**Background**

Cleaning contractors wash glass, cladding and solar panels from ropes and lifts, which is slow and puts people at height. They need a quadcopter that carries a pressure-washer lance up to the wall and takes its water through a hose from a pump on the ground. They buy it from a trade dealer's catalogue and carry it in a van with the pump.

**Goals**

- Lift 7.5 kg of hanging hose and water.
- Fly 45 minutes on a charge at 51.8 V and a mean draw of 2,300 W, averaged over passes from the ground to full height.
- Carry a lance 1,500 mm long from water inlet to nozzle tip, with the tip at least 350 mm ahead of the propellers.
- Aim the jet level, and at least 10 degrees up and down.
- Sense the wall ahead, and hold its heading beside steel frames.
- Pack into 800 x 1,800 x 750 mm with the lance on. Packing and battery changes need no tools.

**Constraints**

- Take-off mass with hose and water stays under 25 kg, the limit of its operating class.
- The pump gives up to 15 L/min at 10 MPa, and 20 MPa briefly. The hose needs an M22 x 1.5 male inlet with a 14 mm socket. Nozzles have quarter-inch quick plugs.
- The landing gear takes twice the take-off weight, on paving.
- Spray and detergent reach the aircraft from all sides.
- We build 200 a year. This is a premium product: reliability comes before cost, but cost still counts.
- Our shop builds light machines. It saws, turns, mills, routes, bends, prints, bonds and assembles. Suppliers offer castings, mouldings, extrusions, formed sheet, composites, springs, coatings, circuit boards and standard parts.

# The design

**Weight, rotors and battery**

The 25 kg limit governs everything. With 7.5 kg of hose and water I aim for 17.4 kg of aircraft, 24.9 kg in all. Each rotor then hovers at 24.9 × 9.81 / 4 = 61 N. I want about 150 N at full thrust for gusts, and I size the arms for that.

I choose 780 mm propellers. My estimate is 2.0 N m at 2,850 rpm in hover, or 597 W a rotor. At 83 percent efficiency that is 2.9 kW with all the hose hanging and 1.7 kW at the ground, so the mean is close to 2.3 kW. A 41 Ah pack at 51.8 V holds 2,124 Wh, and 45 minutes takes 1,725 Wh. Propellers of 600 mm would shorten the arms, but ideal hover power rises as 780/600, to about 3 kW, and the same energy lasts 35 minutes.

The motors drive directly. At 100 rpm/V they could reach 5,180 rpm unloaded, against 4,500 rpm at full thrust. They are rated at 2.5 N m and peak at 5.5, against 2.0 and 5. Current at the motor's peak is 5.5 / 0.095 = 58 A, inside an 80 A controller. All four together draw 232 A for seconds, through a 250 A anti-spark plug.

**Reaching the wall**

The front motors stand 660 mm from the centre and the rear ones 695 mm. The front propellers reach about 854 mm ahead, so I put the nozzle tip at 1,255 mm. That leaves 400 mm between them and places the inlet 245 mm behind the centre.

The pump's 0.25 kg/s leaves at up to 200 m/s at 20 MPa, so recoil is at most 50 N. With the jet 15 degrees up, 13 N of it pushes the lance down. A bare 10 x 1 stainless pipe, held under the body, would sag about 120 mm under that. I hang the pipe under a 22 x 1.5 carbon tube, which moves about 15 mm. The tube comes in two lengths, 753 and 670 mm, on an aluminium joiner. Pressure makes 20 × 9 / (2 × 1) = 90 MPa in the pipe's wall.

A bought swivel coupler, rated at 28 MPa, has detents at -15, 0 and +15 degrees. Near the ground, though, 35 N of recoil at 10 MPa leans the 171 N aircraft 12 degrees nose down. The hose hangs from two eyes on the rear hanger, so its weight stays off the inlet. A set screw in a dimple keys the inlet against the hose's twist.

**Arms that fold without going slack**

The arms are 32 x 1.5 carbon tube. At the root clamp the longer rear arm sees 150 × 553 = 83 N m, which is 79 MPa, and it bends about 6 mm. A 25 mm tube would survive at 135 MPa of its 600 but bend twice as far.

The fold pins stand upright. With a level pin, thrust would try to turn the hinge, and a latch would have to hold 56 N m. A side latch also has only about 35 mm of leverage from the pin, so any play there grows more than tenfold at the motor. Instead, a threaded collar slides over both halves of the joint as a splint. It has 0.08 mm of play on 40 mm, and a cone draws the faces together. The 4 mm pin then only guides the fold and squeezes two friction washers, which hold the folded arm. A thumb screw bears on a slope behind the thread, so the collar can't back off without lifting it.

Each arm folds 130 degrees the same way round, with the blades turned inboard. The arm's leads pass 14.5 mm from the pin, so a fold needs at least 2 × 14.5 × sin 65° = 26 mm of slack. They lie in waves inside the tubes to give it.

**Drives in the spray**

Speed controllers in the body would heat the canopy's inside and need three heavy phase leads down each arm. I put each one beside its motor, with fins through its cover into the downwash. Only two power leads and a signal lead run through the fold.

The rotor's slotted cap draws air up through epoxy-coated windings, and the dish below has holes for air in and water out. Two sealed 6901 bearings carry the shaft. Torque passes from magnets to cap to propeller hub, so the shaft carries only thrust and side loads.

The blades fold on 10 mm posts held at both ends. I estimate 2.1 kN of pull per blade at full speed, about 18 MPa of shear in the post.

**Body, battery and legs**

Two carbon plates, 60 mm apart, hold the four root clamps and the power board. The flight controller sits on foam above them. Two satellite antennas 246 mm apart give heading without a compass, which steel frames would disturb. A radar on the nose looks at the wall.

The battery rides in a cage of carbon sheet between the legs and slides out to the rear, away from the lance. The legs splay 21.5 degrees to skids 572 mm apart. I estimate the mass centre about 490 mm up, so it tips sideways at about 30 degrees. Upright legs from the same sockets would stand 184 mm apart and tip at about 11.

At twice the weight, shared by all four, a leg takes 122 N, 45 N of it across the leg. The holder that ties leg to cage may see all of the moment, 45 × 382 = 17 N m. At its outer screw that moment alone makes 142 MPa, against a yield of 240. One skid landing first doubles that to 284, so the holder's arm has to be 14 mm deep instead of 12, which brings it to 209.

**Making 200 a year**

Structural tubes are sawn from carbon stock and plates routed, with no tooling. Sockets, hubs and most clamps are 6061, turned or milled. The motor clamp has closed hollows that a cutter can't reach, so it starts as a 6063 extrusion. The canopy is ASA, vacuum formed over one raised tool with 3 degrees of draft. Controller covers and blades are needed by the hundred and have shapes that are slow to cut, so they are moulded, the covers in PA6-GF30 and the blades in PA6 with 40 percent carbon fibre. The blade's thick root is cored from below to keep its walls even.

**Assembly and service**

The inlet is soldered to the bare pipe first. The rear clamp, hangers and clips then go on from the front, before the end fitting closes that end. Cage and lance come next, then two legs, the lower deck, the other two legs, arms, electronics, canopy and battery, with the propellers last. Each arm's leads are drawn through while both tube ends are open.

To change the battery, the crew pulls the plug, undoes four thumb screws and the strap, and slides the pack out.

**Check against the brief**

- Lift 7.5 kg: to be tested. With all the hose and the jet up, I estimate the front motors at about their rated 2.5 N m.
- 45 minutes at 2,300 W: to be tested; the sum leaves 19 percent. Held at full height it lasts only about 35 minutes.
- 51.8 V supply: met, 14 × 3.7 V.
- Lance 1,500 mm: met. Tip ahead of the propellers: 400 mm level, but missed in the 12-degree lean near the ground, at 400 × cos 12° - 348 × sin 12° = 319 against 350. The lance has to move 32 mm forward.
- Jet angle: missed, as the lean leaves 15 - 12 = 3 degrees up of the 10. The coupler has to tilt up 22.
- Wall sensing and heading: to be tested.
- Packed size: met, 697 x 1,590 x 668 mm in 800 x 1,800 x 750. No tools for packing or battery: met.
- Under 25 kg: 24.9 kg by estimate, to be weighed. The 0.1 kg margin leaves no room for additions.
- Water connections: met, M22 x 1.5 with its 14 mm socket and a quarter-inch plug. 20 MPa: to be tested; the soldered joints are proved at 30 MPa before the coupler, rated at 28, goes on.
- Landing at twice the weight: to be tested by a drop, once the holder is deeper.
- Spray and detergent: to be tested. The canopy's rim sinks only 1 mm into its 3 mm gasket. The battery plug is unsealed, and a 0.3 mm gap round its socket lets water into the body: both need seals.
- Cost: not costed.

Three risks remain. The first is blade flutter. In damp glass-filled nylon I estimate it at about 4,900 rpm, close above the 4,500 rpm top speed. I want none when damp up to 5,400 rpm, a fifth above top speed, and that takes (5,400 / 4,900)² = 1.21 times the stiffness in twist. With 40 percent carbon fibre I estimate 1.3 times, even if every fibre lies along the blade, so flutter moves to 4,900 × √1.3 = 5,590 rpm. That is close above 5,400, so the first mouldings need a spin test. The speed controllers have to be set to cap the motors at 4,500 rpm, as on a full charge of 58.8 V they could reach 5,880 unloaded.

The second is a short in an arm. Left to the battery's own protection, it could burn the leads or stop all four rotors, so each arm has an 80 A fuse on the power board, above the 58 A peak. The fuses are soldered, and a blown one means a new board. Whether they break the pack's full short-circuit current is to be tested. The four add 8 g, and the carbon-filled blades save about 15 g.

The third is a dead rotor, from a blown fuse or any other cause. It still drops all 24.9 kg, and that stays open. A parachute or more rotors must go in, with mass saved elsewhere, or the buyer must agree to close off the ground below.

**What could come down on the street**

The blades, the speed cap and the fuses are not proved yet. All three hold up the release, as does the dead rotor, because people work nearby. The misses above hold it up too. Damp blades have to spin at 5,400 rpm without flutter, the cap has to hold on a full charge, and a fuse has to clear a shorted arm while the other three rotors run on.

design.py (build123d, millimetres) builds the pieces and their assembly, and ends with product, the parts list, where each made piece names the folder of its shop programs. Its other words: bodies: what moves as one, the first standing still; joins: how the copies of a body hold; joints: a tree, each at 0 in the pose drawn; holds_by: the pair that keeps a setting, or hand, or load; stops: copies that meet at the end of a range; cables: drawn only; order: each copy with the way it comes from, and how far; show: about six seconds of the product at work; in_place: wound, tied or threaded where it sits; yearly: how many are made in a year; spec: the ratings, loads, sizes and flows of such a product; drives: what moves each axis; tools: tool points with their payload; balances: it walks, flies, swims or balances. Part 1 of 4:

FILE: design.py
"""Hose-fed facade cleaning quadcopter: four folding arms, a battery cage between the legs and a 1,500 mm lance that points to -y."""
import functools
import math

from build123d import *


# Metric screws: pitch, clearance drill, and the heads and nuts of ISO 4762, ISO 7380 and ISO 10511
PITCH = {2.5: 0.45, 3: 0.5, 4: 0.7, 5: 0.8}
CLEAR = {3: 3.4, 4: 4.5, 5: 5.5}
M3_DEPTH, M4_DEPTH = 7.5, 8.5  # blind threads
CAP_HEAD = {3: (5.5, 3), 4: (7, 4)}
BUTTON_HEAD = {2.5: (4.7, 1.4), 3: (5.7, 1.65), 4: (7.6, 2.2), 5: (9.5, 2.75)}
NUT = {3: (5.5, 2.4, 4), 4: (7, 3.2, 5)}
CLINCH = {3: (4.2, 6.3, 1.5), 4: (5.4, 7.9, 2)}  # self-clinching nuts: shank, body, height
CLAMP_PEG, SOCKET_PEG, PEG_PLAY = 3, 2.5, 0.2  # screws whose tips peg the arm tubes
LEAD_IN, SLIT, SLIP, BOND = 0.5, 1.5, 0.05, 0.1  # chamfer, clamp slit, and play on the diameter of clamped and of bonded tubes

# Centre frame: two octagonal plates with the arms' clamps between them
BODY_HALF, BODY_CORNER = 150, 20
LOWER_Z, LOWER_T, DECK_GAP, UPPER_T, UPPER_HALF = 507.5, 2.5, 60, 2, 140
DECK_Z = LOWER_Z + LOWER_T
UPPER_Z = DECK_Z + DECK_GAP
TOP_Z = UPPER_Z + UPPER_T
ROOT_R, ROOT_L, ROOT_D, ROOT_RIB = 113, 58, 35.5, 9
ROOT_SCREWS, ROOT_DOWEL_X, DOWEL_D, DOWEL_L, DOWEL_DEPTH = (-24, 4, 21), 12.5, 5, 8, 5.5  # in each rib
ROOT_NOTCH, ROOT_NOTCH_Z, ROOT_NOTCH_R = (-18.5, -1.5), 19, 5.2  # clears a leg socket's screw below and takes the peg above
ROOT_EAR, ROOT_EAR_Y, ROOT_PINCH = (12, 13), 26, (23, 22)
SPACER_D, SPACER_SPOT = 7, (118, 28)
BRACKET_X, BRACKET_W, BRACKET_T, BRACKET_DROP, BRACKET_SCREW = 127, 102, 1.5, 46, (133, 40)
GASKET_T, GASKET_W, GASKET_LIP, SEAL_T, SHIELD, SHIELD_FOOT = 3, 5, 2, 1, (56, 54), 1.3
DECK_HOLES, DECK_HOLE_D, RADAR_HOLE, GLAND_D = [(0, -66), (0, 62)], 20, (-58, -118), 12  # cable ways
DRAIN_D, DRAIN_SPOT = 3, (46, 138)
UPPER_WINDOWS = [((0, -105), (80, 40)), ((-72, 0), (40, 32)), ((72, 0), (40, 32))]  # between the arms' load paths

# Canopy. Rows: y, eave height, four creases (x, z) from the side inward, crown height
CANOPY_Z, CANOPY_WALL, CANOPY_DRAFT, CANOPY_EDGE, CREASE_BLEND, CROWN_BLEND = 512, 1.15, 3, 5, 2.5, 25
CANOPY_ROWS = [
    (-144, 603, (58, 605), (53, 605.5), (48, 606), (40, 606.5), 608),
    (-119, 598, (84, 601), (80, 604), (76, 605), (71, 608), 613),
    (-93, 588, (96, 597), (91, 604), (84, 606), (77, 613), 618),
    (-68, 578, (102, 595), (96, 608), (81, 612), (74, 620), 624),
    (-54, 579, (104, 594), (97, 611), (78, 616), (71, 624), 628),
    (-27, 589, (106, 596), (99, 615), (70, 623), (63, 631), 634),
    (0, 591, (107, 596), (100, 616), (65, 627), (58, 635), 637),
    (27, 586, (106, 595), (99, 615), (68, 627), (61, 635), 637),
    (54, 579, (104, 594), (97, 613), (74, 624), (67, 632), 635),
    (68, 578, (102, 595), (96, 611), (77, 622), (70, 630), 633),
    (93, 588, (98, 597), (92, 608), (82, 616), (75, 624), 629),
    (119, 600, (84, 604), (80, 609), (75, 612), (70, 616), 623),
    (144, 606, (58, 609), (53, 611), (48, 612), (43, 614), 617),
]
NOTCH_W, NOTCH_H, NOTCH_R, TRIM_W, TRIM_T = 40, 49, 8, 7, 2  # openings for the arms; heights run up the wall
CANOPY_SCREWS, CANOPY_KNOB = [(-45, 31), (45, 31)], (0, 19)
ANTENNAS, ANTENNA_PAD, ANTENNA_D, ANTENNA_H, SMA_HOLE = [(-123, 614), (123, 623)], 28, 22, 44, 6.5
RADAR_SIZE, RADAR_UP, RADAR_EARS = (72, 50, 16), 56, (84, 41)

# Arms: name, heading, motor radius, hand (+1: the rotor turns anticlockwise from above), heading of the parked propeller
FRONT_R, REAR_R = 660, 695
ARMS = [("front right", 225, FRONT_R, 1, 121), ("front left", 315, FRONT_R, -1, 25), ("rear left", 45, REAR_R, 1, 113), ("rear right", 135, REAR_R, -1, 48)]
ARM_Z, DIHEDRAL, TUBE_D, TUBE_WALL, TUBE_START = 536, 2, 32, 1.5, 83
BUNG_D, BUNG_T, BUNG_LEADS = 31, 10, [(-3.6, -7, 4), (3.6, -7, 4), (0, 5, 2.5)]  # y, z and diameter of each lead

# Arm fold; x runs along the arm from the joint's face. All four fold anticlockwise from above, and lie round the body
FOLD_R, FOLD_RANGE = 324, 130
SOCKET_D, WAIST_D, BEAD_L, INNER_END, OUTER_END, TUBE_SEAT = 37, 35, 11, -73, 79, 15
INNER_PEG, OUTER_PEG = INNER_END + 6, OUTER_END - 6
HEAD_D, HEAD_L, HEAD_CONE, CABLE_BORE, FOLD_THREAD, FOLD_PITCH, FOLD_THREAD_L, FOLD_RELIEF = 40, 12, 20, 20, 42, 1.5, 8, 3
PIN_D, PIN_L, PIN_HEAD, PIN_THREAD_L, PIN_Y = 4, 12, (6, 2.5), 5, 14.5  # a shoulder screw
TONGUE, FOLD_WASHER, FORK_TOP, FORK_LOW, FORK_FLAT, KEY_PLAY = 7, (10, 0.5), 7, -10, 5, 0.1
KNUCKLE, FORK_GAP = HEAD_D / 2 - PIN_Y, TONGUE + 2 * FOLD_WASHER[1]
KNUCKLE_R, KNUCKLE_ARC, KNUCKLE_RUN, FORK_ROOM, LUG_Y = KNUCKLE - 0.1, 60, 8, 4, PIN_Y - KNUCKLE + 0.5
COLLAR_D, COLLAR_FLUTED, COLLAR_FROM, COLLAR_TO, COLLAR_RIM, COLLAR_RIBS, COLLAR_TRAVEL, COLLAR_PLAY = 49, 46, -26.5, 16.5, 9, 6, 48, 0.08
LOCK_X, LOCK_L = -23, 6

# Drive; x runs along the arm from the motor's axis, z up from the tube's axis
CLAMP_FROM, CLAMP_TO, CLAMP_R, CLAMP_RING, CLAMP_WALL, TUBE_END = -36, 48, 19, 17.5, 1.5, 34
CLAMP_W, CLAMP_FLANGE, CLAMP_WING, CLAMP_RIB, PANEL, PANEL_AT = 54, 3, 30, 3.5, (26, 10, 0.5), (-5, 5)
EAR_W, EAR_Z, EAR_TO, EAR_ROUND, PINCH_X, PINCH_Z, PEG_X = 11, -29, 28, 6.5, (-22, 14), -22.5, (-28, 18)
TRAY_FROM, TRAY_T, TRAY_W, TRAY_DISC = -130, 1.5, 42, 60
LEAD_X, LEAD_HOLE, GROMMET_D, GROMMET_T = -100, 18, 20, 10  # the bare hole passes an XT60 plug
GROMMET_LEADS = [(0, -3.6, 4), (0, 3.6, 4), (-5, 0, 2.5), (5, 0, 3)]  # x, y and diameter of each lead
COVER_FROM, COVER_W, COVER_Z, COVER_TOP, COVER_WALL, HUMP_TOP, HUMP_TO = -155, 47, 13, 40, 1.5, 45, -113
COVER_BOSSES, WELL_D, COVER_WINDOW = [(x, y) for x in (-124, -53) for y in (-16, 16)], 6.2, (44, 24)
ESC_X, ESC_SIZE, FINS_X, PHASE_PLUG, PHASE_SUNK = -90, (56, 27, 14), -86, (14, 19, 8), 9
TAIL_T, TAIL_R, TAIL_TOP, TAIL_SCREWS, TAIL_HOLE = 6, 18.5, 33, [(-14, 27), (14, 27)], (12, 24.5)
BASE_D, BASE_TOP, BASE_WALL, BASE_FLOOR, MOTOR_PCD, MOTOR_SCREW_ANGLE = 98, 37.5, 1.2, 2, 50, 67
BASE_Z = CLAMP_R + TRAY_T
HUB_Z, HUB_FLANGE_D, HUB_FLANGE_W, HUB_FLANGE_T, TOWER_D, TOWER_TOP, SHAFT_ROOM = 22, 60, 33, 6, 29, 55, 21
SHAFT_D, BEARING_D, BEARING_W, BEARING_TOP, SHAFT_HEAD, SHAFT_END, SHAFT_BORE, CLIP_GROOVE = 12, 24, 6, 53, 16, 19.6, 8, 11.5  # 6901 bearings, DIN 471 clip
# Unbalance turns with the shaft: the outer rings are pressed (N7) and bonded in the hub, and the inner rings slide (f6) under the wave washer until their retaining compound sets
BEARING_SEAT, JOURNAL_D = BEARING_D - 0.02, SHAFT_D - 0.02
WAVE_D, WAVE_T, WAVE_HIGH, WAVE_FREE = (12.8, 15.6), 0.2, 0.9, 1.9  # 20 N
STATOR_D, STATOR_H, STATOR_TEETH, MAGNETS = 85, 20, 36, 40
BELL_D, BELL_Z, BELL_BORE, CAP_Z, RING_TOP, VENT_TOP, CAP_RIM, CAP_TOP, VENTS, VENT_W = 96, 38.5, 91, 57, 60, 62.5, 65, 69, 16, 13
PROP_PCD, PROP_W, PIVOT_R, JAW_T, CHEEK_T, WASHER_T, PLATE_T, PLATE_WINDOW = 23, 28, 35, 7, 2, 1, 4, (30, 21, 4.2)
PIVOT_D, POST_HEAD, POST_PILOT, POST_THREAD = 10, (13, 1.5), 2, 12
EYE_D, EYE_T, EYE_DRAFT, NECK_W, NECK_T, BLADE_RANGE = 28, 14, 2, 26, 13.5, 95
EYE_PLAY, RING_CORD = 0.2, 1.5  # an O-ring round the post, inside the upper washer and squeezed by a fifth, gives the blade its friction
BLADE_Z = CAP_TOP + JAW_T + WASHER_T + EYE_T / 2
PLATE_Z = CAP_TOP + JAW_T + 2 * WASHER_T + EYE_T + EYE_PLAY
BLADE_ROWS = [(16, NECK_W / 2, -NECK_W / 2, NECK_T, 0), (42, 16, -23, 8.4, 12), (66, 20, -35, 6, 19), (98, 22, -39, 4.6, 18), (140, 21, -37, 4.2, 14), (185, 19, -34, 3.7, 11),
              (230, 17, -30, 3.2, 9), (275, 14, -27, 2.7, 8), (312, 11, -24, 2.2, 7), (338, 7, -21, 1.8, 6.5), (355, 2, -19, 1.4, 6)]
FOIL_TAIL = 1  # the aerofoil is thickest a fifth of its chord behind the nose and runs out in a thin tail, so that its lift doesn't twist the blade
# The deep root is cored from below, in grooves along the pull: a loop round the pivot and two between its legs. Start and offset of each pair
CORES, CORE_W, CORE_SKIN, CORE_STATIONS, CORE_END = [(0, 9.4), (7.2, 3.1)], 2.5, 3, (16, 22, 28, 35, 42, 52, 64, 76), 94

# Landing gear; lengths along a leg count from the skid's axis
SKID_X, SKID_Z, SKID_D, SKID_L, SLEEVE_D, SLEEVE_L = 286, 15, 14, 464, 30, 146
LEG_Y, LEG_D, LEG_WALL, LEG_SPLAY, LEG_FROM, LEG_L = 63, 18, 1.5, 21.5, 10, 502
TEE_D, TEE_H, TEE_BODY, TEE_BACK, TEE_EAR, TEE_SCREWS = 22, 32, 9, 21, 11, [(16, 13), (16, 26)]
TEE_SPLIT, TEE_DRAIN, TEE_SAW, TEE_SAW_AT = 19, 12, 80, (31.5, 32.5)
LEG_SLEEVE_D, LEG_SLEEVE_L, LEG_WEDGE, LEG_FLANGE, LEG_SCREWS, LEG_BOLT = 21.5, 44, 16, (46, 22, 5), (38, 12), 32
HOLDER_Z, HOLDER_L, HOLDER_W, HOLDER_TIP, HOLDER_SCREWS = 370, 26, 9, 62, (68, 82)
HOLDER_H = 12  # depth of its arm under the cage floor
HOLDER_TAP = HOLDER_H + 2

# Battery cage
CAGE_W, CAGE_L, CAGE_H, FLOOR_Z, FLOOR_T, WALL_T, POST = 184, 230, 102, 362, 3, 1.5, 8
CAGE_Z = FLOOR_Z + FLOOR_T
POST_X, POST_Y = CAGE_W / 2 - WALL_T - POST / 2, CAGE_L / 2 - WALL_T - POST / 2
SIDE_SCREWS, END_SCREWS = (24, 94), (16, 86)
SLOT_L, SLOT_W, SLOT_PITCH, SLOT_ROW, SLOT_SHIFT, SLOT_MARGIN = 20, 7, 23, 22, 8, (21, 11)
BATTERY, HANDLE, STRAP_W, STRAP_T, FLOOR_WINDOW = (158, 222, 110), (96, 14, 24), 25, 1.5, (64, 80)
RAIL, RAIL_X, RAIL_T, STRIP_T, PACK_LEADS = (25, 218), 48, 3, 1, (70, 60)  # the pack slides on two padded rails
BATTERY_Z = CAGE_Z + RAIL_T + STRIP_T

# Lance; stations along y
BOOM_Z, BOOM_D, BOOM_WALL, BOOM_REAR, BOOM_SPLIT, BOOM_FRONT = 325, 22, 1.5, 215, -538, -1208
PIPE_DROP, PIPE_D, PIPE_WALL, PIPE_SOCKET, STEM_PITCH, STEM_THREAD = 20, 10, 1, 12, 1, 10  # 90 MPa in the pipe's wall at 200 bar
PIPE_Z = BOOM_Z - PIPE_DROP
LANCE_L, NOZZLE_Y, INLET_L, FITTING_L, FITTING_D, SWIVEL, TILT = 1500, -1255, 62, 80, 14, 13, 15
INLET_Y = NOZZLE_Y + LANCE_L
PIPE_REAR, PIPE_FRONT = INLET_Y - INLET_L + PIPE_SOCKET, BOOM_FRONT + FITTING_L - PIPE_SOCKET
INLET_THREAD, INLET_PITCH, INLET_THREAD_L, INLET_SOCKET, INLET_HEX, INLET_NECK = 22, 1.5, 13, 14, 24, FITTING_D  # M22 x 1.5 pressure-washer inlet with its 14 mm socket
HANGER_Y, HANGER_T, HANGER_W, HANGER_SCREW, HANGER_PINCH = (-85, 85), 10, 28, 8.5, 17
HOSE_EYE_D, HOSE_EYE_X, HOSE_EYE_WALL = 7, 19.5, 3  # take the two snap hooks of the hose's sling
CLIP_Y, CLIP_T, CLIP_PINCH, LUG_W, LUG_TOP, LUG_ROUND, END_CLAMP_L = (-288, -833), 10, 16.5, 11, 21, 4.5, 27
JOINER_L, JOINER_SCREW, JOINER_HOLLOW = 100, 14, (16, 30)

# Electronics
BOARD_HALF, BOARD_T, STANDOFF, BOARD_SCREW_R, OUTLET_R = 52, 2, 10, 45, 36
TERMINALS, TERMINAL_H, AUX_SOCKET = [(-9, 26), (9, 26)], 7, (9, -30)
TERMINAL_PINS, OUTLET_PINS = 8.87 / 2, (1.5, 3.6)
FUSE, FUSE_R = (12, 10, 6), 15  # one on the board for each arm, inboard of its outlet
BOARD_Z = DECK_Z + STANDOFF
POWER_Y, POWER_SIZE, INLET_PLUG_Y, INLET_PLUG, INLET_PLUG_SCREW, POLE_D = 88, (48, 36, 26), 130, (40, 20), 26, 10
PLUG_NOSE, NOSE_PLAY, SHROUD_DEPTH, POLE_L = (36, 16, 13), 0.2, 14, 12  # the pack's live contacts lie sunk in its plug's nose
PILOT_SIZE, RTK_X, RTK_SIZE, RTK_SCREWS, RADIO_Y, RADIO_SIZE = (50, 72, 22), 72, (40, 56), (32, 48), 96, (60, 30, 14)
SIGNAL_PLUG, PLUG_GRIP, PAD_T = (10, 4.5, 8), 26, 5
SNAKE, SNAKE_STEP = 9, 44  # the arm leads lie slack in the tubes: how far to each side, and from one side to the other
LAMP_COIL_X, LAMP_COIL_R, LAMP_COIL_PITCH, LAMP_COIL_ANGLE = -68, 10, 48, 450  # slack to plug the lamp outside its clamp

STANDING, HANGING = (Align.CENTER, Align.CENTER, Align.MIN), (Align.CENTER, Align.CENTER, Align.MAX)


def sin(angle):
    return math.sin(math.radians(angle))


def cos(angle):
    return math.cos(math.radians(angle))


def tan(angle):
    return math.tan(math.radians(angle))


def facing(point, way):
    """A place at `point` whose z axis looks along `way`."""
    return Location(Plane(point, z_dir=way))


def corners(x, y):
    return [(sx * x, sy * y) for sx in (-1, 1) for sy in (-1, 1)]


def drilled(d, depth):
    """A plain hole down from each current place."""
    Cylinder(d / 2, depth, align=HANGING, mode=Mode.SUBTRACT)


def tapped(d, depth, pitch=None):
    """A blind thread down from each current place, drilled three pitches deeper."""
    pitch = pitch or PITCH[d]
    drilled(d, depth)
    drilled(d - pitch, depth + 3 * pitch)


def seat(d, depth):
    """A bore with its lead-in, down from each current place."""
    drilled(d, depth)
    Cone(d / 2, d / 2 + LEAD_IN, LEAD_IN, align=HANGING, mode=Mode.SUBTRACT)


def pinched(d, width):
    """A pinch screw's way through a pair of ears: clear in the first, tapped in the second."""
    drilled(CLEAR[d], width / 2)
    drilled(d, width)


def turned(profile, axis=Axis.Z):
    """Revolves a profile of (diameter, station) points about Z or X."""
    points = [(d / 2, 0, s) if axis == Axis.Z else (s, 0, d / 2) for d, s in profile]
    revolve(Face(Wire.make_polygon(points)), axis)


def octagon(half, corner):
    with BuildSketch(mode=Mode.PRIVATE) as outline:
        RegularPolygon(half, 8, major_radius=False, rotation=22.5)
        fillet(outline.vertices(), corner)
    return outline.sketch


def round_corners(sketch, points, radius):
    """Fillets the corners of a sketch that lie nearest to the points."""
    fillet([sketch.vertices().sort_by_distance((*point, 0))[0] for point in points], radius)


def leaning(x, z):
    """A level point (outward, up) in the frame of a leg, whose z runs up the leg."""
    return x * cos(LEG_SPLAY) + z * sin(LEG_SPLAY), z * cos(LEG_SPLAY) - x * sin(LEG_SPLAY)


def plan(places):
    return [(place.position.X, place.position.Y) for place in places]


# Frames and patterns that several pieces share
LEG_TOP, LEG_HOLDER = ((z - SKID_Z) / cos(LEG_SPLAY) for z in (LOWER_Z, HOLDER_Z))
HOLDER_X = SKID_X - LEG_HOLDER * sin(LEG_SPLAY)
LEGS = [Pos(sx * SKID_X, sy * LEG_Y, SKID_Z) * Rot(Z=90 - 90 * sx) * Rot(Y=-LEG_SPLAY) for sx, sy in corners(1, 1)]
TEES = [Pos(sx * SKID_X, sy * LEG_Y, SKID_Z) * Rot(Y=-sx * LEG_SPLAY) for sx, sy in corners(1, 1)]
LEG_SOCKET_HOLES = [Rot(Y=LEG_SPLAY) * Pos(x, y) for x, y in corners(LEG_SCREWS[0] / 2, LEG_SCREWS[1] / 2)]
HOLDER_HOLES = [Rot(Y=LEG_SPLAY) * Pos(x - HOLDER_X, 0, FLOOR_Z - HOLDER_Z) for x in HOLDER_SCREWS]
AXES = [Pos(0, 0, ARM_Z) * Rot(Z=heading) * Rot(Y=-DIHEDRAL) for _, heading, *_ in ARMS]
ROOTS = [axis * Pos(ROOT_R) for axis in AXES]
# The lower and the upper face of a root clamp, in the frame of its bore; z looks out of each
ROOT_FACES = [Rot(Y=DIHEDRAL) * Pos(0, 0, z - ARM_Z - ROOT_R * sin(DIHEDRAL)) * Rot(X=turn) for z, turn in ((DECK_Z, 180), (UPPER_Z, 0))]
ROOT_PEG = Pos(sum(ROOT_NOTCH) / 2, 0, ROOT_NOTCH_Z)
ROOT_PINCHES = [Pos(side * ROOT_PINCH[0], ROOT_PINCH[1], ROOT_EAR[1] / 2) for side in (-1, 1)]
FOLDS = [axis * Pos(FOLD_R) for axis in AXES]
COLLARS = [axis * Pos(FOLD_R) * Rot(X=0 if arm[2] == FRONT_R else 90) for axis, arm in zip(AXES, ARMS)]
DRIVES = [axis * Pos(arm[2]) for axis, arm in zip(AXES, ARMS)]
ROTORS = [drive * Rot(Z=arm[4] - arm[1]) for drive, arm in zip(DRIVES, ARMS)]
PIVOTS = [rotor * Rot(Z=turn) * Pos(PIVOT_R, 0, BLADE_Z) for rotor in ROTORS for turn in (0, 180)]
MOTOR_SCREWS = corners(MOTOR_PCD / 2 * cos(MOTOR_SCREW_ANGLE), MOTOR_PCD / 2 * sin(MOTOR_SCREW_ANGLE))
PROP_SCREWS = corners(PROP_PCD / 2 * cos(45), PROP_PCD / 2 * sin(45))
SPACERS = corners(*SPACER_SPOT)
BOARD_SCREWS = [(BOARD_SCREW_R * cos(turn), BOARD_SCREW_R * sin(turn)) for turn in range(0, 360, 90)]
RTK_POSTS = [(side * RTK_X + x, y) for side in (-1, 1) for x, y in corners(RTK_SCREWS[0] / 2, RTK_SCREWS[1] / 2)]
FLOOR_SCREWS = [spot for x in HOLDER_SCREWS for spot in corners(x, LEG_Y)] + [(side * HANGER_SCREW, y) for y in HANGER_Y for side in (-1, 1)]


def canopy_wall(heading):
    """The outside of the canopy's wall that looks along `heading`: x runs along its foot, y up it and z out of it."""
    return Rot(Z=heading + 90) * Pos(0, -BODY_HALF, CANOPY_Z) * Rot(X=90 - CANOPY_DRAFT)


def lance(y, z=BOOM_Z):
    """A station of the lance: z points at the wall to be washed, y up."""
    return Pos(0, y, z) * Rot(X=90)


# Centre frame

def root_holes():
    """Screw and dowel holes of the four root clamps, in a plate's sketch."""
    for stations, d in ((ROOT_SCREWS, CLEAR[4]), ([ROOT_DOWEL_X], DOWEL_D)):
        with Locations(plan(root * ROOT_FACES[0] * Pos(x) for root in ROOTS for x in stations)):
            Circle(d / 2, mode=Mode.SUBTRACT)


def make_lower_plate():
    with BuildPart() as plate:
        with BuildSketch():
            add(octagon(BODY_HALF + GASKET_LIP, BODY_CORNER + GASKET_LIP))
            root_holes()
            with Locations(corners(*DRAIN_SPOT)):
                Circle(DRAIN_D / 2, mode=Mode.SUBTRACT)
            with Locations(*plan(leg * Pos(0, 0, LEG_TOP) * hole for leg in LEGS for hole in LEG_SOCKET_HOLES), *SPACERS, *BOARD_SCREWS,
                           (-INLET_PLUG_SCREW, INLET_PLUG_Y), (INLET_PLUG_SCREW, INLET_PLUG_Y)):
                Circle(CLEAR[3] / 2, mode=Mode.SUBTRACT)
            with Locations(RADAR_HOLE):
                Circle(GLAND_D / 2 + 0.1, mode=Mode.SUBTRACT)
            with Locations((0, INLET_PLUG_Y)):
                RectangleRounded(INLET_PLUG[0] + 0.6, INLET_PLUG[1] + 0.6, 3, mode=Mode.SUBTRACT)
        extrude(amount=LOWER_T)
    return plate.part


def make_upper_plate():
    with BuildPart() as plate:
        with BuildSketch():
            add(octagon(UPPER_HALF, BODY_CORNER))
            root_holes()
            with Locations(*SPACERS, *RTK_POSTS, *corners(*BRACKET_SCREW)):
                Circle(CLEAR[3] / 2, mode=Mode.SUBTRACT)
            with Locations(DECK_HOLES):
                Circle(DECK_HOLE_D / 2, mode=Mode.SUBTRACT)
            for middle, size in UPPER_WINDOWS:
                with Locations(middle):
                    RectangleRounded(*size, 10, mode=Mode.SUBTRACT)
        extrude(amount=UPPER_T)
    return plate.part


def root_clamp_side():
    """The clamp seen across its bore: level faces for the plates, and a notch in each."""
    with BuildSketch(mode=Mode.PRIVATE) as side:
        with Locations(Rot(Z=-DIHEDRAL) * Pos(0, DECK_Z - ARM_Z - ROOT_R * sin(DIHEDRAL))):
            Rectangle(ROOT_L + 4, DECK_GAP, align=(Align.CENTER, Align.MIN))
        with Locations([(sum(ROOT_NOTCH) / 2, way * (ROOT_NOTCH_Z + DECK_GAP / 2)) for way in (-1, 1)]):
            RectangleRounded(ROOT_NOTCH[1] - ROOT_NOTCH[0], DECK_GAP, ROOT_NOTCH_R, mode=Mode.SUBTRACT)
    return side.sketch


def make_root_clamp():
    """A slit sleeve, 1.8 tube diameters long, with a rib to each plate; x runs along its bore, which rises by the dihedral."""
    long, high = ROOT_EAR
    with BuildPart() as clamp:
        with BuildSketch(Plane.YZ) as end:
            Circle(ROOT_D / 2)
            Rectangle(ROOT_RIB, DECK_GAP + 4)
            Rectangle(ROOT_EAR_Y, high, align=(Align.MIN, Align.CENTER))
            round_corners(end, [*corners(ROOT_RIB / 2, ROOT_D / 2), *corners(ROOT_D / 2, high / 2)[2:]], 4.2)
        extrude(amount=ROOT_L / 2, both=True)
        extrude(Plane.XZ * root_clamp_side(), amount=ROOT_D, both=True, mode=Mode.INTERSECT)
        with Locations((0, ROOT_NOTCH_Z)):
            Box(ROOT_L - 2 * long, ROOT_D, ROOT_D, align=(Align.CENTER, Align.MIN, Align.CENTER), mode=Mode.SUBTRACT)
        with Locations([facing((way * ROOT_L / 2, 0, 0), (way, 0, 0)) for way in (-1, 1)]):
            seat(TUBE_D + SLIP, ROOT_L)
        Box(ROOT_L, ROOT_D, SLIT, align=(Align.CENTER, Align.MIN, Align.CENTER), mode=Mode.SUBTRACT)
        with Locations(ROOT_FACES):
            with Locations([(x, 0) for x in ROOT_SCREWS]):
                drilled(4, DECK_GAP / 2)
            with Locations((ROOT_DOWEL_X, 0)):
                drilled(DOWEL_D - 0.02, DECK_GAP / 2)
        with Locations(ROOT_PINCHES):
            pinched(4, high)
        with Locations(ROOT_PEG):
            drilled(CLAMP_PEG, ROOT_NOTCH_Z)
    return clamp.part


def make_frame_spacer():
    with BuildPart() as spacer:
        Cylinder(SPACER_D / 2, DECK_GAP, align=STANDING)
        chamfer(spacer.edges().filter_by(GeomType.CIRCLE), LEAD_IN)
        with Locations(Pos(0, 0, DECK_GAP), Rot(X=180)):
            tapped(3, M3_DEPTH)
    return spacer.part


# Canopy

def canopy_section(row, turn, corner, wall, base):
    """One section across the canopy. It meets the plan's outline where that faces `turn` degrees off the side, round `corner`."""
    _, eave, *creases, crown = row
    reach, way = BODY_CORNER - wall, math.copysign(1, corner[1])
    w, y = corner[0] + reach * cos(turn), corner[1] + way * reach * sin(turn)
    nose = max(turn - 45, 0)
    narrow, drop = w / (corner[0] + reach * cos(turn - nose)), (CANOPY_EDGE - 1.2 * wall) * (1 - cos(2 * nose))
    lean = lambda z: 1 - (z - CANOPY_Z) * tan(CANOPY_DRAFT) / BODY_HALF
    half = [Vector(0, 0, crown), *[Vector(x * narrow, 0, z) for x, z in creases[::-1]], Vector(w * lean(eave), 0, eave)]
    downs = [Vector((b - a).Z, 0, -(b - a).X).normalized() for a, b in zip(half, half[1:])]
    half = [half[0] - Vector(0, 0, wall), *[p + (a + b) * (wall / (1 + a.dot(b))) for p, a, b in zip(half[1:], downs, downs[1:])], half[-1] - Vector(0, 0, (0.2 + 0.65 * cos(turn - nose)) * wall)]
    half = [p - Vector(0, 0, drop) for p in half]
    half[-1:] = [Vector(w * lean(z), 0, z) for z in (half[-1].Z, base)]
    line = [Vector(side * p.X, y * lean(p.Z), p.Z) for side, run in ((-1, half[:0:-1]), (1, half)) for p in run]
    blends = [CANOPY_EDGE - 0.6 * wall, *[CREASE_BLEND] * 4, CROWN_BLEND, *[CREASE_BLEND] * 4, CANOPY_EDGE - 0.6 * wall]
    edges, last = [], line[0]
    for a, p, b, blend in zip(line, line[1:], line[2:], blends):
        start, end = (p + (q - p).normalized() * min(blend, 0.4 * (q - p).length) for q in (a, b))
        edges += [Edge.make_line(last, start), Edge.make_bezier(start, p, end)]
        last = end
    return Wire([*edges, Edge.make_line(last, line[-1]), Edge.make_line(line[-1], line[0])])


def antenna_seat(wall):
    """A level seat for an antenna."""
    with BuildPart(mode=Mode.PRIVATE) as pad:
        Cone(ANTENNA_PAD / 2 + 4.5 - 0.5 * wall, ANTENNA_PAD / 2 + 0.5 - 0.4 * wall, 7, align=HANGING)
        fillet(pad.edges().sort_by(Axis.Z)[-1], 4 - 1.6 * wall)
    return pad.part


@functools.cache
def canopy_form(wall, base):
    """The canopy as a solid, from `base` up: its outside, or with a wall the room inside it."""
    far = BODY_HALF - BODY_CORNER
    near = far * tan(22.5)
    middle = len(CANOPY_ROWS) // 2
    between = lambda a, b, t: [between(u, v, t) if isinstance(u, tuple) else u + (v - u) * t for u, v in zip(a, b)]
    zones = [[(row, 0, (far, near * (k - 2) / 2)) for k, row in enumerate(CANOPY_ROWS[middle - 2:middle + 3])]]
    for way in (-1, 1):
        rows = CANOPY_ROWS[middle + 2 * way::way]
        zones.append([(between(rows[0], rows[1], sin(turn) / sin(45)), turn, (far, way * near)) for turn in (0, 15, 30, 45)])
        zones.append([(row, 45, (far + (near - far) * k / 3, way * (near + (far - near) * k / 3))) for k, row in enumerate(rows[1:])])
        zones.append([(rows[-1], turn, (near, way * far)) for turn in (45, 60, 75, 87)])
    lofts = [Solid.make_loft([canopy_section(*station, wall, base) for station in zone]) for zone in zones]
    ends = [face for part in lofts for face in part.faces() if len(face.edges()) > 4]
    skin = [face for part in lofts for face in part.faces() if len(face.edges()) <= 4]
    ends = ShapeList(ends).sort_by(Axis.Y)
    with BuildPart() as form:
        add(Solid(Shell(Face.sew_faces([*skin, ends[0], ends[-1]])[0])))
        for y, z in ANTENNAS:
            with Locations((0, y, z - wall)):
                add(antenna_seat(wall))
                Cone(ANTENNA_PAD / 2 - 1.2, ANTENNA_PAD / 2 + 12, 7, align=STANDING, mode=Mode.SUBTRACT)
    return form.part


def make_canopy():
    with BuildPart() as canopy:
        add(canopy_form(0, CANOPY_Z))
        add(canopy_form(CANOPY_WALL, CANOPY_Z - 10), mode=Mode.SUBTRACT)
        with BuildSketch(*[canopy_wall(arm[1]) for arm in ARMS]):
            RectangleRounded(NOTCH_W, 2 * NOTCH_H, NOTCH_R)
        extrude(amount=2 * CANOPY_WALL, both=True, mode=Mode.SUBTRACT)
        for place, d in canopy_holes():
            with Locations(place):
                Hole(d / 2, 2 * CANOPY_WALL)
    return canopy.part


def canopy_holes():
    sides = [(canopy_wall(heading) * Pos(*spot), CLEAR[d]) for heading in (0, 180) for spot, d in [(CANOPY_KNOB, 4), *[(spot, 3) for spot in CANOPY_SCREWS]]]
    nose = [(canopy_wall(270) * Pos(x, RADAR_UP + y), CLEAR[3]) for x, y in corners(RADAR_EARS[0] / 2, RADAR_EARS[1] / 2)]
    return sides + nose + [(Pos(0, y, z), SMA_HOLE) for y, z in ANTENNAS]


def make_arm_trim():
    with BuildPart() as trim:
        with BuildSketch():
            RectangleRounded(NOTCH_W + 2 * TRIM_W, 2 * (NOTCH_H + TRIM_W - 2), NOTCH_R + TRIM_W - 2)
            RectangleRounded(NOTCH_W - 2, 2 * NOTCH_H - 4, NOTCH_R, mode=Mode.SUBTRACT)
            with Locations((0, 1)):
                Rectangle(2 * NOTCH_W, 2 * NOTCH_H, align=(Align.CENTER, Align.MAX), mode=Mode.SUBTRACT)
        extrude(amount=TRIM_T)
    return trim.part


def make_canopy_gasket():
    with BuildPart() as gasket:
        with BuildSketch():
            add(octagon(BODY_HALF + GASKET_LIP, BODY_CORNER + GASKET_LIP))
            add(octagon(BODY_HALF - GASKET_W, BODY_CORNER - GASKET_W), mode=Mode.SUBTRACT)
        extrude(amount=GASKET_T)
    return gasket.part


def make_splash_shield():
    """Stretched over an arm's tube, it lies behind the canopy's opening."""
    tube_up = (ARM_Z + BODY_HALF * tan(DIHEDRAL) - CANOPY_Z) / cos(CANOPY_DRAFT)
    with BuildPart() as shield:
        with BuildSketch():
            with Locations((0, SHIELD_FOOT)):
                RectangleRounded(*SHIELD, 3, align=(Align.CENTER, Align.MIN))
            with Locations((0, tube_up)):
                Circle(TUBE_D / 2 - 1, mode=Mode.SUBTRACT)
        extrude(amount=GASKET_T)
    return shield.part


def make_radar_gasket():
    with BuildPart() as gasket:
        with BuildSketch():
            RectangleRounded(*RADAR_SIZE[:2], 4)
            with GridLocations(1, RADAR_EARS[1], 1, 2):
                SlotCenterToCenter(RADAR_EARS[0], RADAR_SIZE[1] - RADAR_EARS[1])
            with GridLocations(*RADAR_EARS, 2, 2):
                Circle(CLEAR[3] / 2, mode=Mode.SUBTRACT)
        extrude(amount=SEAL_T)
    return gasket.part


def make_canopy_bracket():
    """Hangs under the upper plate and lies against the inside of the canopy's side wall."""
    wall = lambda z: BODY_HALF - CANOPY_WALL - (z - CANOPY_Z) * tan(CANOPY_DRAFT)
    low, under = UPPER_Z - BRACKET_DROP, UPPER_Z - BRACKET_T
    with BuildPart() as bracket:
        with BuildSketch(Plane.XZ) as side:
            Polygon((BRACKET_X, UPPER_Z), (BRACKET_X, under), (wall(under) - BRACKET_T, under), (wall(low) - BRACKET_T, low), (wall(low), low), (wall(UPPER_Z), UPPER_Z), align=None)
            round_corners(side, [(wall(UPPER_Z), UPPER_Z)], 2 * BRACKET_T)
            round_corners(side, [(wall(under) - BRACKET_T, under)], BRACKET_T)
        extrude(amount=BRACKET_W / 2, both=True)
        for place, d in bracket_holes():
            with Locations(place):
                Hole(CLINCH[d][0] / 2, 2 * BRACKET_T)
    return bracket.part


def bracket_holes():
    on_wall = [(canopy_wall(0) * Pos(*spot, -CANOPY_WALL), d) for spot, d in [(CANOPY_KNOB, 4), *[(spot, 3) for spot in CANOPY_SCREWS]]]
    return on_wall + [(Pos(BRACKET_SCREW[0], side * BRACKET_SCREW[1], UPPER_Z), 3) for side in (-1, 1)]


# Arms

def tube(d, wall, length, holes=()):
    """A tube along x from 0; holes are (station, the way that the hole looks, diameter), each through one wall."""
    with BuildPart() as cut_tube:
        with BuildSketch(Plane.YZ):
            Circle(d / 2)
            Circle(d / 2 - wall, mode=Mode.SUBTRACT)
        extrude(amount=length)
        for x, way, size in holes:
            with Locations(facing(Vector(x, 0, 0) + Vector(way) * d / 2, way)):
                drilled(size, d / 2)
    return cut_tube.part


INNER_TUBE = (TUBE_D, TUBE_WALL, FOLD_R - TUBE_SEAT - TUBE_START,
              [(ROOT_R + ROOT_PEG.position.X - TUBE_START, (0, 0, 1), CLAMP_PEG + PEG_PLAY), *[(FOLD_R + INNER_PEG - TUBE_START, (0, side, 0), SOCKET_PEG + PEG_PLAY) for side in (-1, 1)]])


def outer_tube(radius):
    motor = radius - FOLD_R - TUBE_SEAT
    pegs = [(x, (0, side, 0), d + PEG_PLAY) for x, d in [(OUTER_PEG - TUBE_SEAT, SOCKET_PEG), *[(motor + x, CLAMP_PEG) for x in PEG_X]] for side in (-1, 1)]
    return TUBE_D, TUBE_WALL, motor + TUBE_END, [*pegs, (motor + LEAD_X, (0, 0, 1), LEAD_HOLE)]


def make_inner_tube():
    return tube(*INNER_TUBE)


def make_front_arm_tube():
    return tube(*outer_tube(FRONT_R))


def make_rear_arm_tube():
    return tube(*outer_tube(REAR_R))


def lead_plug(d, thick, leads):
    """A foam disc that is slit to each lead, closed round them and pushed into a smaller hole."""
    with BuildPart() as plug:
        with BuildSketch():
            Circle(d / 2)
            for x, y, size in leads:
                with Locations(Pos(x, y) * Rot(Z=math.degrees(math.atan2(y, x)))):
                    Circle(size / 2, mode=Mode.SUBTRACT)
                    Rectangle(d, 0.3, align=(Align.MIN, Align.CENTER), mode=Mode.SUBTRACT)
        extrude(amount=thick)
    return plug.part


def make_arm_bung():
    return lead_plug(BUNG_D, BUNG_T, BUNG_LEADS)


def make_tray_grommet():
    return lead_plug(GROMMET_D, GROMMET_T, GROMMET_LEADS)


def on_cone(d):
    """A point of the cone by which the collar draws the outer socket in."""
    return d, HEAD_L + (HEAD_D - d) / 2 / tan(HEAD_CONE)


FOLD_DEPTH = KNUCKLE * tan(FOLD_RANGE / 2)  # the floors of slot and reliefs end the fold
THREAD_FROM = -HEAD_L - FOLD_THREAD_L
INNER_OUTSIDE = [(SOCKET_D - 2, INNER_END), (SOCKET_D, INNER_END + 1), (SOCKET_D, INNER_END + BEAD_L), (WAIST_D, INNER_END + BEAD_L + 3), (WAIST_D, THREAD_FROM - (FOLD_THREAD - WAIST_D) / 2),
                 (FOLD_THREAD, THREAD_FROM), (FOLD_THREAD, -HEAD_L - 1), (HEAD_D, -HEAD_L), (HEAD_D, KNUCKLE)]
OUTER_OUTSIDE = [(SOCKET_D - 2, OUTER_END), (SOCKET_D, OUTER_END - 1), (SOCKET_D, OUTER_END - BEAD_L), (WAIST_D, OUTER_END - BEAD_L - 3), on_cone(WAIST_D), (HEAD_D, HEAD_L), (HEAD_D, -KNUCKLE)]


def socket_inside(end):
    """From the knuckle to the mouth: the way for the leads with both edges broken, then the tube's seat."""
    way = math.copysign(1, end)
    return [(d, way * x) for d, x in [(CABLE_BORE + 2 * LEAD_IN, -KNUCKLE), (CABLE_BORE + 2 * LEAD_IN, 0), (CABLE_BORE, 1), (CABLE_BORE, TUBE_SEAT - 2), (CABLE_BORE + 4, TUBE_SEAT),
                                      (TUBE_D + BOND, TUBE_SEAT), (TUBE_D + BOND, abs(end) - LEAD_IN), (TUBE_D + BOND + 2 * LEAD_IN, abs(end))]]


def round_knuckle(way):
    """Rounds the lugs that stand beyond the joint's face (toward `way` along x) about the pin."""
    with BuildSketch(mode=Mode.PRIVATE) as waste:
        middle = 90 - 90 * way
        SlotArc(Pos(0, PIN_Y) * Edge.make_circle(KNUCKLE_R + KNUCKLE_RUN / 2, start_angle=middle - KNUCKLE_ARC, end_angle=middle + KNUCKLE_ARC), KNUCKLE_RUN)
    extrude(waste.sketch, amount=HEAD_D / 2, both=True, mode=Mode.SUBTRACT)


def fork_flat(z):
    """The corner of the head that is cut away outside a lug, seen along the arm."""
    with BuildSketch(mode=Mode.PRIVATE) as flat:
        with Locations((FORK_FLAT, z)):
            RectangleRounded(HEAD_D, HEAD_D, 3.2, align=(Align.MIN, Align.MIN if z > 0 else Align.MAX))
    return flat.sketch


FORK_FLATS = [(FORK_TOP, FOLD_DEPTH), (FORK_LOW, PIN_D)]


def make_inner_socket():
    """Carries the fork of the fold and the thread for the collar. The upper lug stands free, so the pin draws it down on the tongue."""
    with BuildPart() as socket:
        turned(INNER_OUTSIDE + socket_inside(INNER_END), Axis.X)
        with BuildSketch(Plane.YZ):
            Circle(HEAD_D)
            with Locations((LUG_Y, FORK_LOW)):
                Rectangle(HEAD_D / 2, FORK_TOP - FORK_LOW, align=Align.MIN, mode=Mode.SUBTRACT)
        extrude(amount=KNUCKLE, mode=Mode.SUBTRACT)
        for z, depth in FORK_FLATS:
            extrude(Plane.YZ * fork_flat(z), amount=-depth, mode=Mode.SUBTRACT)
        Box(2 * FOLD_DEPTH, 2 * HEAD_D, FORK_GAP, mode=Mode.SUBTRACT)
        with Locations((0, FORK_FLAT)):
            Box(2 * FOLD_DEPTH, LUG_Y - FORK_FLAT, HEAD_D, align=(Align.CENTER, Align.MIN, Align.MIN), mode=Mode.SUBTRACT)
        round_knuckle(1)
        with Locations((0, PIN_Y, FORK_TOP)):
            drilled(PIN_D, PIN_L + 0.5)
            drilled(3, FORK_TOP - FORK_LOW)
        with Locations(facing((INNER_PEG, 0, 0), (0, 1, 0))):
            Hole(SOCKET_PEG / 2)
    return socket.part


def make_outer_socket():
    """Carries the tongue of the fold, a key opposite it, and the cone that the collar draws on."""
    with BuildPart() as socket:
        turned(OUTER_OUTSIDE + socket_inside(OUTER_END), Axis.X)
        with Locations([(-KNUCKLE, 0, side * (HEAD_D + FORK_GAP - KEY_PLAY) / 2) for side in (-1, 1)]):
            Box(2 * KNUCKLE, 2 * HEAD_D, HEAD_D, mode=Mode.SUBTRACT)
        with Locations([(0, PIN_Y, side * (HEAD_D + TONGUE) / 2) for side in (-1, 1)]):  # room for the fork
            Box(2 * FOLD_DEPTH, 2 * (PIN_Y - FORK_ROOM), HEAD_D, mode=Mode.SUBTRACT)
        round_knuckle(-1)
        with Locations((0, PIN_Y)):
            Hole((PIN_D + SLIP) / 2)
        with Locations(facing((OUTER_PEG, 0, 0), (0, 1, 0))):
            Hole(SOCKET_PEG / 2)
    return socket.part


COLLAR_OUTSIDE = [(COLLAR_D - 1, COLLAR_FROM), (COLLAR_D, COLLAR_FROM + 0.5), (COLLAR_D, COLLAR_TO - 4), (COLLAR_D - 8, COLLAR_TO)]
COLLAR_INSIDE = [(SOCKET_D + 0.3, COLLAR_TO), on_cone(SOCKET_D + 0.3), on_cone(HEAD_D + COLLAR_PLAY), (HEAD_D + COLLAR_PLAY, FOLD_RELIEF - HEAD_L), (FOLD_THREAD + 0.4, FOLD_RELIEF - HEAD_L),
                 (FOLD_THREAD + 0.4, -HEAD_L), (FOLD_THREAD, -HEAD_L), (FOLD_THREAD, THREAD_FROM), (FOLD_THREAD + 0.4, THREAD_FROM), (FOLD_THREAD + 0.4, COLLAR_FROM + LEAD_IN), (FOLD_THREAD + 1.4, COLLAR_FROM)]
LOCK_TIP = FOLD_THREAD / 2 - (THREAD_FROM - LOCK_X) + 0.77 * 3 / 2  # the lock screw bears on the slope behind the thread, which it would have to climb for the collar to back off


def collar_flute(k):
    """The hollow between two ribs."""
    with BuildSketch(mode=Mode.PRIVATE) as flute:
        SlotArc(Edge.make_circle(COLLAR_FLUTED / 2 + 6.5, start_angle=360 / COLLAR_RIBS * k + 12, end_angle=360 / COLLAR_RIBS * (k + 1) - 12), 13)
    return flute.sketch


def make_lock_collar():
    """A close sleeve over both heads, which splints the joint; its cone takes up the play."""
    with BuildPart() as collar:
        turned(COLLAR_OUTSIDE + COLLAR_INSIDE, Axis.X)
        with BuildSketch(Plane.YZ.offset(COLLAR_FROM + COLLAR_RIM)):
            add([collar_flute(k) for k in range(COLLAR_RIBS)])
        extrude(amount=COLLAR_TO - COLLAR_FROM, mode=Mode.SUBTRACT)
        with Locations((LOCK_X, 0, COLLAR_D / 2)):
            drilled(3, COLLAR_D / 2)
    return collar.part


# Drives

def motor_clamp_section(bore):
    """A thin ring under a hollow deck, with a rib for the pegs on each side."""
    with BuildSketch(mode=Mode.PRIVATE) as hollows:
        with Locations((0, CLAMP_RIB)):
            Rectangle(2 * (CLAMP_R - CLAMP_WALL), CLAMP_R - CLAMP_WALL - 0.5 - CLAMP_RIB, align=(Align.CENTER, Align.MIN))
        Circle(CLAMP_RING, mode=Mode.SUBTRACT)
        offset(amount=-0.8)
        offset(amount=0.8)
    with BuildSketch(mode=Mode.PRIVATE) as section:
        Circle(CLAMP_RING)
        with Locations((0, CLAMP_R)):
            Rectangle(2 * CLAMP_R, CLAMP_R + CLAMP_RIB, align=(Align.CENTER, Align.MAX))
            RectangleRounded(CLAMP_W, CLAMP_FLANGE, 0.5, align=(Align.CENTER, Align.MAX))
        RectangleRounded(EAR_W, -EAR_Z, 1.5, align=(Align.CENTER, Align.MAX))
        Circle(bore / 2, mode=Mode.SUBTRACT)
        add(hollows.sketch, mode=Mode.SUBTRACT)
    return section.sketch


def make_motor_clamp():
    """A length of extrusion that pinches the tube's end and carries the motor on its flange."""
    with BuildPart() as clamp:
        extrude(Plane.YZ.offset(CLAMP_FROM) * motor_clamp_section(TUBE_D + SLIP), amount=CLAMP_TO - CLAMP_FROM)
        with Locations(facing((CLAMP_FROM, 0, 0), (-1, 0, 0))):
            seat(TUBE_D + SLIP, LEAD_IN)
        with BuildSketch(Plane.XZ):
            with Locations((0, -CLAMP_RING)):
                Rectangle(4 * CLAMP_TO, CLAMP_R, align=(Align.CENTER, Align.MAX))
            with Locations((CLAMP_FROM, EAR_Z)):
                RectangleRounded(EAR_TO - CLAMP_FROM, -EAR_Z, EAR_ROUND, align=Align.MIN, mode=Mode.SUBTRACT)
        extrude(amount=EAR_W, both=True, mode=Mode.SUBTRACT)
        with BuildSketch(Plane.XY.offset(CLAMP_R)):  # the flange stays only round the motor's screws
            with Locations(corners(CLAMP_WING / 2 + CLAMP_TO, CLAMP_R + CLAMP_W / 2)):
                RectangleRounded(2 * CLAMP_TO, CLAMP_W, 6.2)
        extrude(amount=-CLAMP_FLANGE, mode=Mode.SUBTRACT)
        with BuildSketch(Plane.XZ.offset(CLAMP_R), Plane.XZ.offset(-CLAMP_R)):
            with Locations(PANEL_AT):
                RectangleRounded(*PANEL[:2], 3.2)
        extrude(amount=PANEL[2], both=True, mode=Mode.SUBTRACT)
        Box(4 * CLAMP_TO, SLIT, -EAR_Z, align=HANGING, mode=Mode.SUBTRACT)
        with Locations([(x, y, CLAMP_R) for x, y in MOTOR_SCREWS]):
            drilled(CLEAR[4], CLAMP_FLANGE)
        with Locations([facing((x, EAR_W / 2, PINCH_Z), (0, 1, 0)) for x in PINCH_X]):
            pinched(3, EAR_W)
        with Locations([facing((x, 0, 0), (0, 1, 0)) for x in PEG_X]):
            Hole(CLAMP_PEG / 2)
    return clamp.part

def make_controller_tray():
    with BuildPart() as tray:
        with BuildSketch() as flat:
            RectangleRounded(-TRAY_FROM, TRAY_W, 2, align=(Align.MAX, Align.CENTER))
            Circle(TRAY_DISC / 2)
            round_corners(flat, [(-TRAY_W / 2, side * TRAY_W / 2) for side in (-1, 1)], 6)
            Circle(SHAFT_ROOM / 2, mode=Mode.SUBTRACT)
            with Locations((LEAD_X, 0)):
                Circle(LEAD_HOLE / 2, mode=Mode.SUBTRACT)
            with Locations(MOTOR_SCREWS):
                Circle(CLEAR[4] / 2, mode=Mode.SUBTRACT)
            with Locations(COVER_BOSSES):
                Circle(CLINCH[3][0] / 2, mode=Mode.SUBTRACT)
        extrude(amount=TRAY_T)
    return tray.part


def cover_form(wall):
    """The controller cover as a solid that runs on into the motor: its outside, or with a wall the room inside it."""
    foot, end = COVER_Z - wall, lambda z: COVER_FROM + wall + (z - COVER_Z) * tan(1)
    half, cut = lambda z: COVER_W / 2 - wall - (z - COVER_Z) * tan(1), wall * tan(22.5)
    with BuildPart(mode=Mode.PRIVATE) as form:
        with BuildSketch(Plane.XZ):
            Polygon((end(foot), foot), (CLAMP_FROM, foot), (CLAMP_FROM, COVER_TOP - wall), (HUMP_TO - cut, COVER_TOP - wall), (HUMP_TO - 5 - cut, HUMP_TOP - wall),
                    (COVER_FROM + 9 + cut, HUMP_TOP - wall), (end(36 - cut), 36 - cut), align=None)
        extrude(amount=COVER_W, both=True)
        side = [(half(foot), foot), (half(36.5 - cut), 36.5 - cut), (half(36.5 - cut) - 10, 46.5 - cut)]
        with BuildSketch(Plane.YZ):
            Polygon(*side, *[(-y, z) for y, z in side[::-1]], align=None)
        extrude(amount=2 * COVER_FROM, mode=Mode.INTERSECT)
        fillet([edge for edge in form.edges() if edge.center().Z > COVER_Z + 1 and edge.center().X < CLAMP_FROM - 1], COVER_WALL + 0.8 - wall)
    return form.part


def cover_bosses():
    """Four screw bosses, each tied to the side wall, that stand on the tray."""
    with BuildPart(mode=Mode.PRIVATE) as bosses:
        with BuildSketch(Plane.XY.offset(BASE_Z)):
            with Locations(COVER_BOSSES):
                Circle(WELL_D / 2 + 0.6 * COVER_WALL)
        extrude(amount=HUMP_TOP - BASE_Z, taper=-0.6)
        with BuildSketch(Plane.XY.offset(BASE_Z + 1)):
            with Locations([(x, y + math.copysign(WELL_D, y)) for x, y in COVER_BOSSES]):
                Rectangle(WELL_D, WELL_D + 1)
        extrude(amount=HUMP_TOP - BASE_Z, taper=-0.6)
        add(cover_form(COVER_WALL / 2), mode=Mode.INTERSECT)
    return bosses.part


def cover_openings():
    """The window for the controller's fins, the screws' wells, and the end that hugs the motor."""
    with BuildPart(mode=Mode.PRIVATE) as openings:
        with BuildSketch(Plane.XY.offset(COVER_TOP - COVER_WALL)):
            with Locations((FINS_X, 0)):
                RectangleRounded(*COVER_WINDOW, 2)
        extrude(amount=2 * COVER_WALL, taper=-3)
        with Locations((0, 0, COVER_Z)):
            Cone(BASE_D / 2 + 0.2, BASE_D / 2 + 0.8, HUMP_TOP - COVER_Z, align=STANDING)
        with Locations([(x, y, BASE_Z + COVER_WALL) for x, y in COVER_BOSSES]):
            Cone(WELL_D / 2, WELL_D / 2 + 0.25, HUMP_TOP - BASE_Z, align=STANDING)
            Cylinder(CLEAR[3] / 2, COVER_WALL, align=HANGING)
    return openings.part


def cover_arch():
    with BuildPart(mode=Mode.PRIVATE) as arch:
        with Locations(facing((COVER_FROM, 0, 0), (1, 0, 0))):
            Cylinder(TUBE_D / 2 + 1, 4 * COVER_WALL)
    return arch.part


TAIL_X = COVER_FROM + COVER_WALL + (TAIL_TOP - COVER_Z) * tan(1)


def make_controller_cover():
    with BuildPart() as cover:
        add(cover_form(0))
        add(cover_form(COVER_WALL), mode=Mode.SUBTRACT)
        add(cover_bosses())
        add([cover_openings(), cover_arch()], mode=Mode.SUBTRACT)
        with Locations([facing((COVER_FROM, y, z), (-1, 0, 0)) for y, z in TAIL_SCREWS]):
            drilled(CLEAR[3], 2 * COVER_WALL)
    return cover.part


def make_tail_ring():
    """Steadies the inboard end of the controller cover on the tube."""
    with BuildPart() as ring:
        with BuildSketch(Plane.YZ) as end:
            Circle(TAIL_R)
            Rectangle(2 * TAIL_R, TAIL_TOP, align=(Align.CENTER, Align.MIN))
            round_corners(end, [(-TAIL_R, TAIL_TOP), (TAIL_R, TAIL_TOP)], 3)
        extrude(amount=TAIL_T)
        with Locations(facing((0, 0, 0), (-1, 0, 0))):
            seat(TUBE_D + 0.2, TAIL_T)
        with Locations([facing((0, y, z), (-1, 0, 0)) for y, z in TAIL_SCREWS]):
            drilled(3, TAIL_T)
        with Locations(facing((0, 0, TAIL_HOLE[1]), (-1, 0, 0))):
            drilled(TAIL_HOLE[0], TAIL_T)
    return ring.part


BASE_OUTSIDE = [(BASE_D - 3, BASE_Z), (BASE_D, BASE_Z + 1.5), (BASE_D, BASE_TOP)]
BASE_INSIDE = [(BASE_D - 2 * BASE_WALL, BASE_TOP), (BASE_D - 2 * BASE_WALL, BASE_Z + BASE_FLOOR + 1), (BASE_D - 2 * BASE_WALL - 2, BASE_Z + BASE_FLOOR),
               (HUB_FLANGE_D + BOND, BASE_Z + BASE_FLOOR), (HUB_FLANGE_D + BOND, HUB_Z), (SHAFT_ROOM, HUB_Z), (SHAFT_ROOM, BASE_Z)]
AIR_HOLES, AIR_HOLE_D, AIR_HOLE_R, LEAD_NOTCH = range(-150, 151, 30), 14, 38.5, 14  # cooling air in, rain out


def make_motor_base():
    with BuildPart() as base:
        turned(BASE_OUTSIDE + BASE_INSIDE)
        with Locations((-BASE_D / 2, 0, BASE_Z + BASE_FLOOR + 1)):  # way for the phase leads
            Box(LEAD_NOTCH, LEAD_NOTCH, BASE_TOP, align=STANDING, mode=Mode.SUBTRACT)
        with Locations(MOTOR_SCREWS):
            Hole(CLEAR[4] / 2)
        with Locations([(AIR_HOLE_R * cos(turn), AIR_HOLE_R * sin(turn)) for turn in AIR_HOLES]):
            Hole(AIR_HOLE_D / 2)
    return base.part


HUB_OUTSIDE = [(TOWER_D - 1, TOWER_TOP), (TOWER_D - SLIP, TOWER_TOP - 1), (TOWER_D - SLIP, BASE_TOP), (TOWER_D + 3, BASE_TOP), (TOWER_D + 3, HUB_Z + HUB_FLANGE_T),
               (HUB_FLANGE_D, HUB_Z + HUB_FLANGE_T), (HUB_FLANGE_D, HUB_Z + LEAD_IN), (HUB_FLANGE_D - 2 * LEAD_IN, HUB_Z)]
HUB_INSIDE = [(BEARING_SEAT + 2 * LEAD_IN, HUB_Z), (BEARING_SEAT, HUB_Z + LEAD_IN), (BEARING_SEAT, BEARING_TOP), (SHAFT_ROOM, BEARING_TOP), (SHAFT_ROOM, TOWER_TOP)]


def make_stator_hub():
    """Both bearings go in from below; the lip at the top takes the rotor's thrust."""
    with BuildPart() as hub:
        turned(HUB_OUTSIDE + HUB_INSIDE)
        Box(HUB_FLANGE_W, 2 * HUB_FLANGE_D, TOWER_TOP, align=STANDING, mode=Mode.INTERSECT)
        with Locations(MOTOR_SCREWS):
            Hole(4 / 2)
    return hub.part


SLEEVE_BETWEEN = BEARING_TOP - HUB_Z - 2 * BEARING_W


def make_bearing_spacer():
    with BuildPart() as spacer:
        Cylinder((BEARING_D - 0.2) / 2, SLEEVE_BETWEEN, align=STANDING)
        Hole(SHAFT_ROOM / 2)
    return spacer.part


SHAFT_PROFILE = [(JOURNAL_D - 0.8, SHAFT_END), (JOURNAL_D, SHAFT_END + 0.4), (JOURNAL_D, HUB_Z - 1.1), (CLIP_GROOVE, HUB_Z - 1.1), (CLIP_GROOVE, HUB_Z), (JOURNAL_D, HUB_Z), (JOURNAL_D, BEARING_TOP + 0.5),
                 (SHAFT_D + 0.04, BEARING_TOP + 1), (SHAFT_D + 0.04, CAP_TOP), (SHAFT_HEAD - SLIP, CAP_TOP), (SHAFT_HEAD - SLIP, CAP_TOP + 2.5), (SHAFT_HEAD - 1, CAP_TOP + 3)]


def make_motor_shaft():
    """Pressed through the bell cap; its head holds the cap down and pilots the propeller hub."""
    with BuildPart() as shaft:
        turned([(0, SHAFT_END), *SHAFT_PROFILE, (0, SHAFT_PROFILE[-1][1])])
        with Locations(facing((0, 0, SHAFT_END), (0, 0, -1))):
            drilled(SHAFT_BORE, CAP_TOP - SHAFT_END)
    return shaft.part


CAP_FOOT = BEARING_TOP + WAVE_HIGH
CAP_UNDER = [(SHAFT_HEAD, CAP_FOOT), (SHAFT_HEAD, CAP_Z), (BELL_BORE - 1, CAP_Z), (BELL_BORE - BOND, CAP_Z + 0.5), (BELL_BORE - BOND, RING_TOP), (BELL_D, RING_TOP), (BELL_D, CAP_RIM - 1)]
CAP_OVER = [(BELL_D - 2, CAP_RIM), (44, CAP_TOP)]
CAP_RECESSES = [(STATOR_D + 1, SHAFT_HEAD, VENT_TOP), (STATOR_D + 1, 32, 63.8), (72, 32, 65), (56, 32, 66.2)]  # outside, inside and floor of steps that follow the crown


def make_bell_cap():
    """Its rim is slotted so that it pumps air up through the windings."""
    with BuildPart() as cap:
        turned([*CAP_UNDER, *CAP_OVER, (SHAFT_D + 2 * LEAD_IN, CAP_TOP), (SHAFT_D, CAP_TOP - LEAD_IN), (SHAFT_D, CAP_FOOT)])
        for outside, inside, floor in CAP_RECESSES:
            with BuildSketch(Plane.XY.offset(CAP_Z)):
                Circle(outside / 2)
                Circle(inside / 2, mode=Mode.SUBTRACT)
            extrude(amount=floor - CAP_Z, mode=Mode.SUBTRACT)
        with BuildSketch(Plane.XY.offset(CAP_Z)):
            with PolarLocations(BELL_BORE / 2, VENTS):
                Rectangle(10, VENT_W)
        extrude(amount=VENT_TOP - CAP_Z, mode=Mode.SUBTRACT)
        with Locations(PROP_SCREWS):
            Hole(4 / 2)
    return cap.part


BLOCK_HALF = PIVOT_R - (NECK_W / 2 - PROP_W / 2 * cos(BLADE_RANGE)) / sin(BLADE_RANGE)  # a folded blade's neck meets the end of a cheek


def make_propeller_hub():
    with BuildPart() as hub:
        with BuildSketch():
            SlotCenterToCenter(2 * PIVOT_R, PROP_W)
        extrude(amount=JAW_T)
        with GridLocations(1, PROP_W - CHEEK_T, 1, 2):
            Box(2 * BLOCK_HALF, CHEEK_T, PLATE_Z - CAP_TOP, align=STANDING)
        with Locations(Rot(X=180)):
            seat(SHAFT_HEAD, JAW_T)
            with Locations((-PIVOT_R, 0), (PIVOT_R, 0)):
                CounterBoreHole(PIVOT_D / 2, (POST_HEAD[0] + 0.5) / 2, POST_HEAD[1])
        with Locations(PROP_SCREWS):
            Hole(CLEAR[4] / 2)
    return hub.part


POST_TOP = PLATE_Z + POST_PILOT - CAP_TOP
POST_PROFILE = [(PIVOT_D - 0.6, POST_TOP), (PIVOT_D + 0.02, POST_TOP - 0.3), (PIVOT_D + 0.02, POST_HEAD[1]), POST_HEAD, (POST_HEAD[0], 0)]
